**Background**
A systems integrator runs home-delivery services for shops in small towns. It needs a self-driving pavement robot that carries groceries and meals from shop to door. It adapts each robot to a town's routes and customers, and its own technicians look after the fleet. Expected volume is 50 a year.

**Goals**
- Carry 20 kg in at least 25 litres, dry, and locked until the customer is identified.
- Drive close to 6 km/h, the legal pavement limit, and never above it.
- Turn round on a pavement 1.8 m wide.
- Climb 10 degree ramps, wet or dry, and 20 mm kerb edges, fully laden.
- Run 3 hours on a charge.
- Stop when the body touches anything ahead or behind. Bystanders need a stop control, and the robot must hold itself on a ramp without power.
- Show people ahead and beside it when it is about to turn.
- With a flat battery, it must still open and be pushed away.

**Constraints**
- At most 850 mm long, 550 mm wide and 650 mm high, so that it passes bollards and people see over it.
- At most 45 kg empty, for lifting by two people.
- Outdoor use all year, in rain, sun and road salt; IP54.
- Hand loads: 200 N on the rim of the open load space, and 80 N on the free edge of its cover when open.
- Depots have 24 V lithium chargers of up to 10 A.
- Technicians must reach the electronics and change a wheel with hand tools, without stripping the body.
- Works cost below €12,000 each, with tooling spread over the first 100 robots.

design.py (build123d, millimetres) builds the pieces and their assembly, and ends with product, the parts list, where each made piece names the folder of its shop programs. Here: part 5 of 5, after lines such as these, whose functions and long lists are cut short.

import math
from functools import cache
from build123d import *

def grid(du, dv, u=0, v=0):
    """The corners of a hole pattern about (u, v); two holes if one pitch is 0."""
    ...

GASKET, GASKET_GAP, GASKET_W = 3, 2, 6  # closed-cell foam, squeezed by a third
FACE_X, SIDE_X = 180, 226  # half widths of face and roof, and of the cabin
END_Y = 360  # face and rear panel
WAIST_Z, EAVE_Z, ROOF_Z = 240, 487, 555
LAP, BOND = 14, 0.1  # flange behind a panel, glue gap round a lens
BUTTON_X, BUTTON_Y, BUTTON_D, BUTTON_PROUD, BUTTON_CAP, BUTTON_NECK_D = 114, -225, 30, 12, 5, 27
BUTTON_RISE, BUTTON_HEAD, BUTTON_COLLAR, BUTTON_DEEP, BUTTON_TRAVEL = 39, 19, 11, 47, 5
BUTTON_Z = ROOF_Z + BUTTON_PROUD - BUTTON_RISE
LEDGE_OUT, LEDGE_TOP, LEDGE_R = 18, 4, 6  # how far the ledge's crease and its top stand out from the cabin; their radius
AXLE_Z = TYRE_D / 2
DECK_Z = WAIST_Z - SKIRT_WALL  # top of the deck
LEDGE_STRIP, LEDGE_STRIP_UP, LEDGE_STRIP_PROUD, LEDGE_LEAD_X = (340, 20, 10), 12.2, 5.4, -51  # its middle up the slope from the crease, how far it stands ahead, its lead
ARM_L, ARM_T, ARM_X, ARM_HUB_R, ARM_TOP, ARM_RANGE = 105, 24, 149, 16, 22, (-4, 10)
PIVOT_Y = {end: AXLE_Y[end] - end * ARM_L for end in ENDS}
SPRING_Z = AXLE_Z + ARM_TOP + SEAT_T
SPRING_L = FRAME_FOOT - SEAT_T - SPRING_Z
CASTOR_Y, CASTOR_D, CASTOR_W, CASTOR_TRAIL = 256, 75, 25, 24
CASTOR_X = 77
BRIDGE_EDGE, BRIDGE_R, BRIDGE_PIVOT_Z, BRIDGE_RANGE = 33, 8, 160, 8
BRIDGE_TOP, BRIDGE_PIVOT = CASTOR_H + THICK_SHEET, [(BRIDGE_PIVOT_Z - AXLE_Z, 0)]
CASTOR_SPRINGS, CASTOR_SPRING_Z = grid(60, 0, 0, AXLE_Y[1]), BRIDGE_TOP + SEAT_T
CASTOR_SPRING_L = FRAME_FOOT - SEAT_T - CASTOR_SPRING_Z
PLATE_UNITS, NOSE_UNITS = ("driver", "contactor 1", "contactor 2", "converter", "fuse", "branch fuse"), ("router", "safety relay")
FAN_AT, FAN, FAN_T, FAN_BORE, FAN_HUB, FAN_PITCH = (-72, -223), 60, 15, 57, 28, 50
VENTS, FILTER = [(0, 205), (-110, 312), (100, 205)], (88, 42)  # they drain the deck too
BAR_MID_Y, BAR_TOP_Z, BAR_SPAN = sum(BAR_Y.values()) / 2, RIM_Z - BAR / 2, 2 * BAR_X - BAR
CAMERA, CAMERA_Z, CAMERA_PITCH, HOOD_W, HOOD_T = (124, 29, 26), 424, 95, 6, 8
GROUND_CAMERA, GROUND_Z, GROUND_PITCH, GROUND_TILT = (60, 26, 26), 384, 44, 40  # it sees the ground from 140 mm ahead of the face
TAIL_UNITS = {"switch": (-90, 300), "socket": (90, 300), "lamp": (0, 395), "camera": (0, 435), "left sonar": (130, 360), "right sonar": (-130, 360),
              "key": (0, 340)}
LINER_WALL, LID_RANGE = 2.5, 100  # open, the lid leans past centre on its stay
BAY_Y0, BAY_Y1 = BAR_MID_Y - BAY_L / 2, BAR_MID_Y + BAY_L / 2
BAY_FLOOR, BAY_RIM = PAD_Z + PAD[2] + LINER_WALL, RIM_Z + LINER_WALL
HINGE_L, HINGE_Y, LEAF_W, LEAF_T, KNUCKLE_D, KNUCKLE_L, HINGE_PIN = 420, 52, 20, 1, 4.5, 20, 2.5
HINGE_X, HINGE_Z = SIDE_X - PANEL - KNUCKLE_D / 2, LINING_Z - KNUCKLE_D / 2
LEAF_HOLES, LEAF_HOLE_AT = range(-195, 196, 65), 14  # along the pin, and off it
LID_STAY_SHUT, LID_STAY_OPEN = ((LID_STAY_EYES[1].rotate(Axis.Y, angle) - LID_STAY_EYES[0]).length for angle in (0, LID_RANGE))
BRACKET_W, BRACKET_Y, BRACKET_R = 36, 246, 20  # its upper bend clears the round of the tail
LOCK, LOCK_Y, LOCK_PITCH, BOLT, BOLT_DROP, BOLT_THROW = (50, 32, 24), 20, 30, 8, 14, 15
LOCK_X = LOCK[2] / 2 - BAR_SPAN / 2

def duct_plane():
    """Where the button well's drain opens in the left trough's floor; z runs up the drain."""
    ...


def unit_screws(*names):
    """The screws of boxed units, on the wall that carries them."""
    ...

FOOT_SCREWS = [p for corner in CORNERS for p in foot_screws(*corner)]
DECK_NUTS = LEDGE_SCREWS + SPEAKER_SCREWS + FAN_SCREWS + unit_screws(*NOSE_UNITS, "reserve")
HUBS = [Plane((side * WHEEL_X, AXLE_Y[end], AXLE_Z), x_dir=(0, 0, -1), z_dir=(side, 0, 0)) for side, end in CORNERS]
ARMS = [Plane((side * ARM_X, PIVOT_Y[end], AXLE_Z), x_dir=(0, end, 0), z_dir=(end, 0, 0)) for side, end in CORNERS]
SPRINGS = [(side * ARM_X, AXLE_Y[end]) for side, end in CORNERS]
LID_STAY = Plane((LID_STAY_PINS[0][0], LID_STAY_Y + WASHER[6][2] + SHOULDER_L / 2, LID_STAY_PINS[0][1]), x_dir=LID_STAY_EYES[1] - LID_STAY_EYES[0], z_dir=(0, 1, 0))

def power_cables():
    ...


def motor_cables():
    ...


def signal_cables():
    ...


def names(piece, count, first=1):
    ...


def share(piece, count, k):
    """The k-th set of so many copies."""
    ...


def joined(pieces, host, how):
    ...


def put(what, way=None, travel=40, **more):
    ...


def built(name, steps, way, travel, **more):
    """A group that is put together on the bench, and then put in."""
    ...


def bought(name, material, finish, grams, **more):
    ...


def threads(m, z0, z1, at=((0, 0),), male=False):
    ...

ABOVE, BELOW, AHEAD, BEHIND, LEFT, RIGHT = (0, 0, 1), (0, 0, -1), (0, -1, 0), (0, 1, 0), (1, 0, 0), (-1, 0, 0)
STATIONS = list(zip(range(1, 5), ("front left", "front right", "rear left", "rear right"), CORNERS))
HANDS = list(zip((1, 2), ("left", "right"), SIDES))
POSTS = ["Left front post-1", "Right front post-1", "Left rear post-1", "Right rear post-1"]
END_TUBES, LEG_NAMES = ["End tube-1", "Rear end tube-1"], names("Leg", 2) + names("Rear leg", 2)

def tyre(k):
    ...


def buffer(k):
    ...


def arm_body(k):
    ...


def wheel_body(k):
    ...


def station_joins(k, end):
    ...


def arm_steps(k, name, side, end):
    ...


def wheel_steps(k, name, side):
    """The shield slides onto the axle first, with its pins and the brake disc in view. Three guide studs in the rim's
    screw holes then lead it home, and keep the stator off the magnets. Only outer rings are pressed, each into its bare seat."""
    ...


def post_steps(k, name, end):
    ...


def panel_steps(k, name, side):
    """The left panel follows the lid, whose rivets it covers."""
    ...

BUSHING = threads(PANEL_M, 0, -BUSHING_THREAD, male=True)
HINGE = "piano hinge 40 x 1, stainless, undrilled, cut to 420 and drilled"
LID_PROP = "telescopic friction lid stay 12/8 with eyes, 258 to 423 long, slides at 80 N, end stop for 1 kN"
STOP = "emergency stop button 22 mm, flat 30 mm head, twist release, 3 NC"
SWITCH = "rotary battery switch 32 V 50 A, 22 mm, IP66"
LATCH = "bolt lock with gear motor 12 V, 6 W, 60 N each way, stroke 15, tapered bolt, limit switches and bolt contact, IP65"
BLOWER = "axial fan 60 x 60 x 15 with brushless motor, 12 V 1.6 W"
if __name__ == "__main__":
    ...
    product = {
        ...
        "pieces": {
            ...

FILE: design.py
            "Fan frame": bought(BLOWER, "PBT", "black plastic", 24), "Fan rotor": bought(BLOWER, "PBT", "dark grey plastic", 17),
            "Stereo camera": bought("stereo depth camera with inertial unit, USB 3, 5 V 3 W, base 95", "aluminium", "black", 115,
                                    threads=threads(4, 0, 8, grid(CAMERA_PITCH, 0))),
            "Ground camera": bought("infrared time-of-flight camera, field 90 x 60 degrees, slanted housing, USB, 5 V 1.5 W", "aluminium", "black", 40,
                                    threads=threads(4, 0, 8, grid(GROUND_PITCH, 0))),
            "Side radar": bought("short-range radar sensor 60 GHz, field 120 degrees, 12 V 0.5 W, CAN, adhesive face", "PBT", "black plastic", 20),
            "Satellite antenna": bought("active GNSS antenna 60 x 22, adhesive base", "ASA", "white plastic", 90),
            "Radio antenna": bought("LTE puck antenna 50 x 16, adhesive base", "ASA", "black plastic", 40),
            "Stop button body": bought(STOP, "PA6", "black plastic", 14, threads=BUSHING), "Stop button head": bought(STOP, "PA6", "#d8202f plastic", 9),
            "Stop button contacts": bought(STOP, "PA6", "grey plastic", 28),
            "Main switch": bought(SWITCH, "PA6", "black plastic", 20, threads=BUSHING), "Main switch contacts": bought(SWITCH, "PA6", "grey plastic", 95),
            "Key switch": bought("key switch 22 mm, 3 positions, spring return to the middle, 2 NO, 10 A, IP65", "PA6", "black plastic", 40, threads=BUSHING),
            "Charge socket": bought("charge socket 2-pole 30 V 10 A with cap, 22 mm, IP67", "PA6", "black plastic", 25, threads=BUSHING),
            "Tail lamp": bought("red LED marker lamp 12 V 0.5 W, 22 mm, IP67", "PC", "red plastic", 20, threads=BUSHING),
            "Rear camera": bought("wide-angle USB camera 5 V 1 W, 22 mm, IP67", "ABS", "black plastic", 30, threads=BUSHING),
            "Ultrasonic sensor": bought("ultrasonic range sensor 12 V 0.3 W, CAN, 22 mm, IP67", "PBT", "black plastic", 20, threads=BUSHING),
            "Lock body": bought(LATCH, "zinc steel", "zinc steel", 130), "Lock bolt": bought(LATCH, "stainless steel 304", "stainless steel", 18),
            "Lid sensor": bought("reed switch sensor 28 x 14 x 12, closes at 2 mT, adhesive base", "ABS", "white plastic", 6),
            "Hinge fixed leaf": bought(HINGE, "stainless steel 304", "black", 95), "Hinge moving leaf": bought(HINGE, "stainless steel 304", "black", 76),
            "Lid stay tube": bought(LID_PROP, "stainless steel 304", "stainless steel", 78), "Lid stay rod": bought(LID_PROP, "stainless steel 304", "stainless steel", 100)},

        "bodies": {
            "frame": ["Side rail-1"],
            **{f"{name} arm": arm_body(k) for k, name, _ in STATIONS},
            **{f"{name} wheel": wheel_body(k) for k, name, _ in STATIONS},
            **{f"{name} castor": [f"Castor fork-{k}"] for k, name, _ in HANDS},
            **{f"{name} castor wheel": [f"Castor wheel-{k}"] for k, name, _ in HANDS},
            "castor bridge": ["Castor bridge-1", *names("Bridge bush", 2), *names("Castor plate", 2), *names("Castor screw", 8), *names("Castor nut", 8),
                              *names("Lower spring seat", 2, 5), *names("Lower seat screw", 2, 5)],
            "lid": ["Lid lining-1", "Lid shell-1", "Lid panel-1", "Lid magnet-1", "Striker-1", "Striker plate-1", "Hinge moving leaf-1", "Hinge bar-1", "Lid bracket-1",
                    "Lid stay washer-2", "Lid stay screw-2", "Lid stay nut-2", *names("Lid screw", len(LEAF_HOLES)), *names("Striker screw", 2),
                    *names("Bracket washer", 2), *names("Bracket screw", 2)],
            "stay tube": ["Lid stay tube-1"], "stay rod": ["Lid stay rod-1"],
            "bolt": ["Lock bolt-1"], "stop button": ["Stop button head-1"], "fan": ["Fan rotor-1"]},

        # The frames are TIG welded, the pan by stitches but for its corners, and dressed flush where sheets lie on them.
        # The side panels' nuts are turned down half a turn on their rubber bushes. Panels are bonded with elastic adhesive, magnets with epoxy,
        # caps, clips and antennas with foam tape; seals are self-adhesive on one face. Stator, brake and shield pins sit in retaining compound,
        # and the motor's cable is potted in its bush. Screws in metal alone take threadlocker if they have no locknut; it also seals those in the hatch.
        # Screws that touch ASA or ABS take none, since it cracks them: they have a nylon patch, and their large washers are captive.
        "joins": [
            *[join for k, _, (_, end) in STATIONS for join in station_joins(k, end)],
            ["Rebound pad-1", "Tie tube-2", "glue"], ["Tail cover-1", "Header-2", "weld"], *joined(["Tail cover-1", "Header-2"], "Lid stay lug-1", "weld"),
            *[join for k in (1, 2) for join in (
                *joined(share("Bumper cheek", 2, k), END_TUBES[k - 1], "weld"), [f"Contact strip-{k}", f"Bumper beam-{k}", "glue"],
                *joined(share("Bumper cheek", 2, k) + [f"Skirt stay-{3 - k}"], f"Bumper beam-{k}", "weld"),
                [f"Bridge bush-{k}", "Castor bridge-1", "press"], [f"Seat rivet nut-{k + 4}", END_TUBES[1], "crimp"],
                [f"Castor buffer-{k}", f"Upper spring seat-{k + 4}", "press"],
                *joined([f"Side rail-{k}", f"Cross tube-{k}"], "Belly pan-1", "weld"),
                *joined(share("Deck rivet nut", 4, k), f"Side rail-{k}", "crimp"),
                *joined(share("Liner rivet nut", 2, k), f"Header-{k}", "crimp"),
                *joined([f"Stay nut-{k}", f"Stay nut-{k + 2}"], f"Skirt stay-{k}", "press"),
                *joined(share("Panel stud", 4, k) + [f"Side radar-{k}"], f"Side panel-{k}", "glue"),
                *joined(["Face window-1", "Brow-1"], POSTS[k - 1], "glue"),
                *joined(["Face window-1", f"Iris-{k}"], f"Eye lens-{k}", "glue"))],
            *joined(share("Sill rivet nut", 2, 1), "Cross tube-1", "crimp"), *joined(share("Sill rivet nut", 2, 2), END_TUBES[1], "crimp"),
            *joined(share("Bulkhead rivet nut", 2, 1), "Sill-1", "crimp"), *joined(share("Bulkhead rivet nut", 2, 2), "Header-1", "crimp"),
            *joined(names("Lock rivet nut", 2), "Lock rail-1", "crimp"),
            *joined(names("Skirt nut", 6) + names("Pan stud", 6), "Belly pan-1", "press"),
            *joined(names("Deck nut", len(DECK_NUTS)) + names("Filter tray nut", 2) + names("Hatch standoff", 8) + names("Tail board standoff", 4), "Deck-1", "press"),
            *joined(names("Bulkhead nut", 4) + names("Controller standoff", 8), "Bulkhead-1", "press"),
            *joined(names("Carrier nut", 2) + names("Eye standoff", 8), "Face carrier-1", "press"),
            *joined(names("Well insert", 2), "Button well-1", "press"),
            *joined(["Satellite antenna-1", "Radio antenna-1"], "Face carrier-1", "glue"),
            *joined(["Lid lining-1", "Lid panel-1", "Hinge bar-1", "Lid bracket-1"], "Lid shell-1", "glue"), *joined(["Striker plate-1", "Hinge bar-1", "Lid bracket-1"], "Lid lining-1", "glue"),
            *joined(["Face window-1", "Brow-1"], "Seam strip-1", "glue"), *joined(["Finger recess-1", *names("Tail seal", 2)], "Rear panel-1", "glue"),
            *joined(names("Deck grommet", 6), "Deck-1", "snap"), *joined(names("Bulkhead grommet", 2), "Bulkhead-1", "snap"),
            ["Battery plug-1", "Battery-1", "snap"], ["Inlet filter-1", "Filter tray-1", "press"],
            ["Stop button contacts-1", "Stop button body-1", "snap"], ["Main switch contacts-1", "Main switch-1", "snap"],
            *joined(["Waist seal-1", *names("Ledge strip", 2)], "Ledge-1", "glue"), *joined(["Brow seal-1", "Seam seal-1"], "Bulkhead-1", "glue"),
            *[["Eave seal-1", base, "glue"] for base in ("Hinge rail-1", "Lock rail-1", "Tail cover-1")],
            ["Camera hood-1", "Stereo camera-1", "glue"], ["Button well-1", POSTS[0], "glue"],
            *joined(["Pan seal-1", "Hatch seal-1", *names("Vent filter", len(VENTS)), *names("Cable clip", 3)], "Deck-1", "glue"),
            *joined(names("Strap cushion", 2), "Battery strap-1", "glue"),
            ["Lid magnet-1", "Lid lining-1", "glue"], ["Band-1", "Face window-1", "glue"], ["Button well-1", "Brow-1", "glue"],
            ["Bay seal-1", "Liner-1", "glue"], ["Liner pad-1", "Hatch-1", "glue"], ["Lid sensor-1", "Lock rail-1", "glue"]],

        "joints": [
            *[{"name": f"{name} arm", "type": "hinge", "on": "frame", "moves": f"{name} arm", "at": ARMS[k - 1].origin, "axis": ARMS[k - 1].z_dir,
               "range": ARM_RANGE} for k, name, _ in STATIONS],
            *[{"name": f"{name} wheel", "type": "hinge", "on": f"{name} arm", "moves": f"{name} wheel", "at": HUBS[k - 1].origin, "axis": LEFT}
              for k, name, _ in STATIONS],
            {"name": "castor bridge", "type": "hinge", "on": "frame", "moves": "castor bridge", "at": [0, PIVOT_Y[1], BRIDGE_PIVOT_Z], "axis": LEFT, "range": [0, BRIDGE_RANGE]},
            *[{"name": f"{name} castor", "type": "hinge", "on": "castor bridge", "moves": f"{name} castor", "at": [side * CASTOR_X, CASTOR_Y, AXLE_Z], "axis": ABOVE}
              for _, name, side in HANDS],
            *[{"name": f"{name} castor wheel", "type": "hinge", "on": f"{name} castor", "moves": f"{name} castor wheel",
               "at": [side * CASTOR_X, CASTOR_Y + CASTOR_TRAIL, CASTOR_D / 2], "axis": LEFT} for _, name, side in HANDS],
            # With the main battery dead, the key switch draws the bolt from the reserve battery.
            {"name": "bolt", "type": "slide", "on": "frame", "moves": "bolt", "at": [LOCK_X, LOCK_Y, BAR_TOP_Z - BOLT_DROP], "axis": AHEAD, "range": [0, BOLT_THROW]},
            # The stay's friction holds the lid from 20 degrees up; lower, its weight lays it on the seals. Once the reed switch sees it there,
            # the motor shoots the bolt, whose taper draws it down. It counts as locked only with the reed switch and the bolt's contact both closed.
            {"name": "lid", "type": "hinge", "on": "frame", "moves": "lid", "at": [HINGE_X, HINGE_Y, HINGE_Z], "axis": BEHIND, "range": [0, LID_RANGE],
             "after": {"bolt": BOLT_THROW}, "holds_by": ["Lid stay tube-1", "Lid stay rod-1"]},
            {"name": "stay tube", "type": "hinge", "on": "frame", "moves": "stay tube", "at": LID_STAY.origin, "axis": BEHIND},
            {"name": "stay rod", "type": "slide", "on": "stay tube", "moves": "stay rod", "at": LID_STAY.origin, "axis": LID_STAY.x_dir,
             "range": [0, LID_STAY_OPEN - LID_STAY_SHUT]},
            {"name": "stop button", "type": "slide", "on": "frame", "moves": "stop button", "at": [BUTTON_X, BUTTON_Y, BUTTON_Z], "axis": BELOW,
             "range": [0, BUTTON_TRAVEL], "holds_by": ["Stop button body-1", "Stop button head-1"]},
            {"name": "fan", "type": "hinge", "on": "frame", "moves": "fan", "at": [*FAN_AT, DECK_Z + FAN_T / 2], "axis": ABOVE}],
        "stops": [*[{"joint": f"{name} arm", "at": angle, "between": [f"Swing arm-{k}", f"Stop pin-{k}"]} for k, name, _ in STATIONS for angle in ARM_RANGE],
                  {"joint": "castor bridge", "at": 0, "between": ["Castor bridge-1", "Rebound pad-1"]},
                  *[{"joint": "castor bridge", "at": BRIDGE_RANGE, "between": [f"Lower spring seat-{k + 4}", f"Castor buffer-{k}"]} for k in (1, 2)],
                  {"joint": "lid", "at": 0, "between": ["Lid lining-1", "Bay seal-1"]},
                  {"joint": "lid", "at": LID_RANGE, "between": ["Lid stay rod-1", "Lid stay tube-1"]}],
        "loops": [{"between": ["stay rod", "lid"], "at": LID_STAY.from_local_coords((LID_STAY_SHUT, 0)), "axis": BEHIND}],
        "springs": [*[{"copy": f"Front spring-{k}" if k <= 2 else f"Rear spring-{k - 2}", "from": [f"{name} arm", [*SPRINGS[k - 1], SPRING_Z]],
                       "to": ["frame", [*SPRINGS[k - 1], SPRING_Z + SPRING_L]]} for k, name, _ in STATIONS],
                    *[{"copy": f"Castor spring-{k}", "from": ["castor bridge", [*spot, CASTOR_SPRING_Z]], "to": ["frame", [*spot, CASTOR_SPRING_Z + CASTOR_SPRING_L]]}
                      for k, spot in enumerate(CASTOR_SPRINGS, 1)]],
        "bends": [[buffer(k), f"Lower spring seat-{k}"] for k, _, _ in STATIONS] + [[f"Castor buffer-{k}", f"Lower spring seat-{k + 4}"] for k in (1, 2)],
        "rolls": {"along": AHEAD, "wheels": [[f"{name} wheel", tyre(k)] for k, name, _ in STATIONS]
                  + [[f"{name} castor wheel", f"Castor wheel-{k}"] for k, name, _ in HANDS]},

        # 1080 degrees a second on 176 mm tyres is 5.97 km/h. 60 kg on a slope of 10 degrees asks 5 N m of each motor, and 6.3 to speed up
        # at 0.5 m/s2. Slipping the hard tyres round on the spot asks 2.9; with the castors in a 10 mm dip, 3.2 and a friction of 0.3.
        # Facing up that slope the driven tyres bear 203 to 252 N, as castors and cargo lie, and need a friction of up to 0.56: on wet ground, with 0.48,
        # the limit is 8 degrees. There they climb 9 mm from rest, so a 20 mm kerb is taken square, with a run-up to 0.4 m/s; halted at one, it backs off first.
        # Lifting the laden tail over it asks 145 N, with 300 N on the driven tyres. Drawing the lid down on its seals asks 25 N of the lock.
        "drives": [*[{"joint": f"front {name} wheel", "by": [f"Stator-{k}", f"Rotor-{k}"], "rated": 5.5, "peak": 15, "speed": 1080, "brake": True} for k, name, _ in HANDS],
                   {"joint": "bolt", "by": ["Lock body-1", "Lock bolt-1"], "rated": 60, "peak": 100, "speed": 20},
                   {"joint": "fan", "by": ["Fan frame-1", "Fan rotor-1"], "rated": 0.002, "peak": 0.004, "speed": 25200}],
        "tools": [{"on": "Liner-1", "at": [0, (BAY_Y0 + BAY_Y1) / 2, BAY_FLOOR], "payload_kg": 20}],
        "carries": [{"on": ["Liner-1"], "newtons": 200}],

        # 24 V, 40 A: battery > plug > fuse > main switch > contactor 1 > contactor 2 > motor driver, and back from the driver to the battery (6 mm2).
        #   Contactor 1 closes first and charges the driver with 0.8 A through the resistor across contactor 2, which follows half a second later.
        #   The driver feeds each hub motor (8 A, 21 A peak) and reads Hall sensors and encoder, by one cable through a plug in the pan and the hollow axle.
        #   What the battery can't take back goes through its chopper into the brake resistor. The charge socket goes to the pack's own charge port.
        # 12 V, 10 A: the converter taps the switched rail ahead of the contactors, through a 10 A fuse for its 1.5 mm2 leads;
        #   two twin leads feed computer (3 A) and controller board (3 A; 6 A while the brakes open).
        #   The board switches the contactor coils, eyes, light strips, fan, lock and tail lamp, and reads lid sensor, bolt contact and the contact strips, two in series at each end:
        #   a touch on any stops the drives. Each brake has a lead to its motor's socket; a timer gives it 1.9 A for 0.3 s, then chops this to half.
        #   Its CAN bus reaches driver and computer. The computer feeds the three cameras, the speaker and the router.
        #   One loom runs to the tail board, which has a plug for each ultrasonic sensor and radar, the lamp, the rear strip, the key switch and the reserve battery.
        # 12 V, 5 A: the reserve battery is kept charged through that loom, and feeds only the key switch. Held to the left, the key draws the bolt;
        #   held to the right, it opens both brakes, so that a dead robot can be pushed, unless the stop button is down. The processor sees this, and does not drive.
        # 5 V, 1 A and 3.3 V: made on the controller board for its logic.
        # Stop: two contacts of the button go each to its own input of the safety relay, which finds a short between them or to the supply, and closes
        #   only if the contactors' mirror contacts show both open. Output A feeds contactor 1, one safe-torque-off input and the brake coils; output B feeds
        #   contactor 2, the other input and the brakes' timer. Either alone cuts the drives and closes the brakes with no software; computer and radio stay on.
        #   The processor compares A with B, and starts again only at the operator's command. The button's third contact bars the key's brake release.
        # Signal cables have several cores and end in keyed plugs, which on each board differ in series or size where their pin-outs do; the 24 V leads end in ring lugs.
        "cables": power_cables() + motor_cables() + signal_cables(),

        "order": [
            # The frame is tacked together round its own pan, so the two need no fit; they are coated as one.
            put("Belly pan-1"), put("Cross tube-1", AHEAD), put("Cross tube-2", BEHIND), put("Side rail-1", LEFT), put("Side rail-2", RIGHT),
            put(END_TUBES, ABOVE), put(LEG_NAMES + names("Bumper cheek", 4), BELOW), put(names("Tie tube", 2) + names("Bumper beam", 2), BELOW, 70),
            *[step for k in (1, 2) for step in built(f"stay {k}", [put(f"Skirt stay-{k}"), put([f"Stay nut-{k}", f"Stay nut-{k + 2}"], ABOVE, 80)], BELOW, 70)],
            put(names("Deck rivet nut", 8) + names("Sill rivet nut", 4) + names("Skirt nut", 6), ABOVE), put(names("Seat rivet nut", 6) + names("Pan stud", 6), BELOW),
            put("Contact strip-1", AHEAD), put("Contact strip-2", BEHIND),
            *[step for k, name, corner in STATIONS for step in arm_steps(k, name, *corner)],
            # Without its pad the bridge hangs low enough for its springs to be free; it is then pressed up, and the pad slid in.
            put(names("Upper spring seat", 2, 5), BELOW), put(names("Upper seat screw", 2, 5), BELOW), put(names("Castor buffer", 2), BELOW), put(names("Castor spring", 2), BELOW, 150),
            *built("bridge", [put("Castor bridge-1"), put("Bridge bush-1", LEFT), put("Bridge bush-2", RIGHT),
                              put(names("Lower spring seat", 2, 5), ABOVE), put(names("Lower seat screw", 2, 5), ABOVE),
                              *[put([f"Castor plate-{k}", f"Castor fork-{k}", f"Castor wheel-{k}"], BELOW) for k in (1, 2)],
                              put(names("Castor screw", 8), BELOW, 120), put(names("Castor nut", 8), ABOVE, 20)],
                   None, 0, turn={"at": [0, PIVOT_Y[1], BRIDGE_TOP], "axis": LEFT, "angle": -25}, path=[[0, 8, 0], [0, 0, -120]]),
            put(names("Bridge washer", 2), BEHIND, 120), put("Bridge screw-1", RIGHT), put("Bridge screw-2", LEFT), put("Rebound pad-1", BELOW),

            *built("power plate", [
                put("Power plate-1"),
                put(["Motor driver-1", "Converter-1", "Fuse holder-1", "Branch fuse-1", "Precharge resistor-1", "Brake resistor-1", *names("Contactor", 2)], ABOVE),
                put(names("Unit screw", len(unit_screws(*PLATE_UNITS))) + names("Resistor screw", 4), ABOVE)], ABOVE, 180),
            put(names("Plate nut", 4), ABOVE, 180),
            put(names("Motor socket", 2), AHEAD), put([*names("Pan fitting nut", 2), "Breather-1"], BEHIND), put("Pan fitting nut-3", AHEAD),
            put("Battery tray-1", ABOVE, 180), put("Battery-1", ABOVE, 180),
            *built("strap", [put("Battery strap-1"), put("Strap cushion-1", RIGHT), put("Strap cushion-2", LEFT)], ABOVE, 180), put(names("Strap nut", 2), ABOVE, 180),
            put("Battery plug-1", ABOVE, 70),

            *built("deck", [put("Deck-1"), put(names("Deck nut", len(DECK_NUTS)) + names("Hatch standoff", 8) + names("Tail board standoff", 4) + names("Deck grommet", 6), BELOW),
                            put("Pan seal-1", BELOW), put(["Hatch seal-1", *names("Vent filter", len(VENTS)), *names("Cable clip", 3), *names("Filter tray nut", 2)], ABOVE),
                            put(["Router-1", "Safety relay-1", "Speaker-1", "Reserve battery-1", "Tail board-1"], ABOVE), put(["Fan frame-1", "Fan rotor-1"], ABOVE),
                            put(names("Nose screw", 6) + names("Reserve screw", 2) + names("Tail board screw", 4) + names("Fan screw", 4), ABOVE),
                            *built("filter", [put("Filter tray-1"), put("Inlet filter-1", ABOVE)], BELOW, 40), put(names("Filter tray screw", 2), BELOW)], ABOVE, 40),
            put(names("Deck screw", 8), ABOVE), put("Hatch-1", ABOVE), put(names("Hatch screw", 8), ABOVE), put("Liner pad-1", ABOVE),
            put("Ledge-1", ABOVE), put(names("Ledge washer", 4), ABOVE), put(names("Ledge screw", 4), ABOVE), put("Waist seal-1", ABOVE),

            *built("upper frame", [
                put("Hinge rail-1"), put(names("Header", 2), RIGHT), put("Lock rail-1", RIGHT), put(names("Pillar", 4), BELOW), put(names("Sill", 2), BELOW),
                put("Tail cover-1", BEHIND), put("Lid stay lug-1", BELOW),
                put(names("Liner rivet nut", 4), ABOVE), put(names("Bulkhead rivet nut", 4), AHEAD),
                put(names("Lock rivet nut", 2), LEFT),
                put(["Lock body-1", "Lock bolt-1"], LEFT), put(names("Lock screw", 2), LEFT), put("Lid sensor-1", LEFT)], ABOVE, 40),
            put(names("Sill bolt", 4), ABOVE, 50),
            *built("bulkhead", [
                put("Bulkhead-1"), put(names("Bulkhead nut", 4) + names("Controller standoff", 8), BEHIND), put(names("Bulkhead grommet", 2), AHEAD),
                put(["Brow seal-1", "Seam seal-1"], ABOVE), put(["Computer-1", "Controller board-1"], AHEAD),
                put(names("Computer screw", 4) + names("Controller screw", 8), AHEAD)], None, 0, path=[[0, -5, 0], [0, 0, 260]]),
            put(share("Bulkhead screw", 2, 1), AHEAD),
            *built("face carrier", [
                put("Face carrier-1"), put(names("Carrier nut", 2), ABOVE), put(names("Eye standoff", 8) + share("Carrier grommet", 2, 1), BEHIND),
                put(["Satellite antenna-1", "Radio antenna-1", "Carrier grommet-3", "Stop socket-1"], ABOVE), put("Stop socket nut-1", BELOW), put("Stop plug-1", ABOVE),
                put(["Stereo camera-1", "Ground camera-1", *names("Eye board", 2)], AHEAD), put(["Camera hood-1", *names("Eye screw", 8)], AHEAD),
                put(names("Camera screw", 4), BEHIND)],
                None, 0, path=[[0, 0, 5], [0, -220, 0]]),
            put(share("Bulkhead screw", 2, 2), AHEAD), put(names("Carrier screw", 2), BELOW, 20),

            # The whole nose comes off after four screws in the bulkhead and two from below: lifted off its pegs and drawn forward,
            # it lays computer, boards and camera bare.
            *built("cowl", [
                put("Face window-1"), put(["Seam strip-1", *names("Eye lens", 2)], BEHIND), put(["Band-1", *names("Iris", 2)], AHEAD),
                *[step for k, name, (_, end) in STATIONS[:2] for step in post_steps(k, name, end)],
                *built("stop button", [put("Button well-1"), put(names("Well insert", 2), BEHIND), put(["Stop button body-1", "Stop button head-1"], ABOVE, 80),
                                       put("Stop button nut-1", BELOW), put("Stop button contacts-1", BELOW)],
                       None, 0, path=[duct_plane().z_dir * 2 * LAP, [0, 0, 90]]),
                put("Brow-1", ABOVE, 110)],
                None, 0, path=[[0, 0, GASKET_GAP], [0, -260, 0]]),
            put(names("Well screw", 2) + names("Front lug screw", 2), BEHIND),
            *[step for k, name, (_, end) in STATIONS[2:] for step in post_steps(k, name, end)],
            put(names("Rear lug screw", 2), AHEAD), put(names("Foot screw", len(FOOT_SCREWS)), BELOW, 20),
            *panel_steps(*HANDS[1]), put("Eave seal-1", ABOVE, 80),

            # With the lid open, the liner lifts out after four screws: under it lie hatch and lock.
            put("Liner-1", ABOVE, 320), put(names("Liner washer", 4), ABOVE), put(names("Liner screw", 4), ABOVE), put("Bay seal-1", ABOVE, 80),
            *built("lid", [put("Lid lining-1"), put(["Striker plate-1", "Hinge bar-1", "Lid bracket-1"], ABOVE, 80),
                           put(["Lid magnet-1", "Striker-1", *names("Bracket washer", 2)], BELOW), put(["Hinge fixed leaf-1", "Hinge moving leaf-1"], BELOW),
                           put(names("Striker screw", 2) + names("Bracket screw", 2) + names("Lid screw", len(LEAF_HOLES)), BELOW)],
                   ABOVE, 120, aside={"Lock bolt-1": [0, -BOLT_THROW, 0]}),
            put(names("Hinge rivet", len(LEAF_HOLES)), LEFT),
            put(names("Lid stay washer", 2), BEHIND), put(["Lid stay tube-1", "Lid stay rod-1"], BEHIND, 80), put(names("Lid stay screw", 2), BEHIND, 60),
            put(names("Lid stay nut", 2), path=[[0, -6, 0], [BRACKET_W, 0, 0], [0, 0, 80]]),
            # The shell is bonded onto the hung lining and its bracket, with spacers in its seams. A bead of sealant joins the hinge's fixed leaf to the side panel.
            put("Lid shell-1", ABOVE, 90), put("Lid panel-1", ABOVE), *panel_steps(*HANDS[0]),

            put("Ledge strip-1", AHEAD), put("Ledge strip-2", BEHIND),
            put("Skirt-1", BELOW, 230), put(names("Skirt washer", 10), BELOW), put(names("Skirt screw", 10), BELOW),
            # A wheel comes off after two screws and its plug.
            *[step for k, name, (side, _) in STATIONS for step in wheel_steps(k, name, side)],
            *[put(f"Motor plug-{k}", path=[[0, -40, 0], [-side * 90, 0, 0], [0, 0, -220]]) for k, _, side in HANDS],
            *built("rear panel", [
                put("Rear panel-1"),
                put(["Main switch-1", "Charge socket-1", "Tail lamp-1", "Rear camera-1", "Key switch-1", *names("Ultrasonic sensor", 2)], BEHIND),
                put(names("Fitting nut", len(TAIL_UNITS)), AHEAD), put(["Main switch contacts-1", "Finger recess-1"], AHEAD), put(names("Tail seal", 2), AHEAD)],
                BEHIND, 70),
            put(names("Rear panel washer", 4), BEHIND), put(names("Rear panel screw", 4), BEHIND)],

        "show": [{"light": True, "seconds": 0.3},
                 {"move": {"roll": 500, "fan": 1440}, "seconds": 1.6},
                 {"move": {"bolt": BOLT_THROW}, "seconds": 0.2}, {"move": {"lid": LID_RANGE}, "seconds": 1.2},
                 {"move": {"lid": 0}, "seconds": 1}, {"move": {"bolt": 0}, "seconds": 0.2},
                 {"move": {"roll": 430, "left castor": 180, "right castor": -180}, "seconds": 0.7},
                 {"move": {"roll": 0}, "seconds": 1.3}],

        "spec": {"grams": 40000, "size": [2 * (SIDE_X + LEDGE_OUT), 2 * (END_Y + LEDGE_OUT + LEDGE_STRIP_PROUD), ROOF_Z + BUTTON_PROUD],
                 "volts": 24, "watts": 90, "ip": 54, "run_hours": 3},
    }
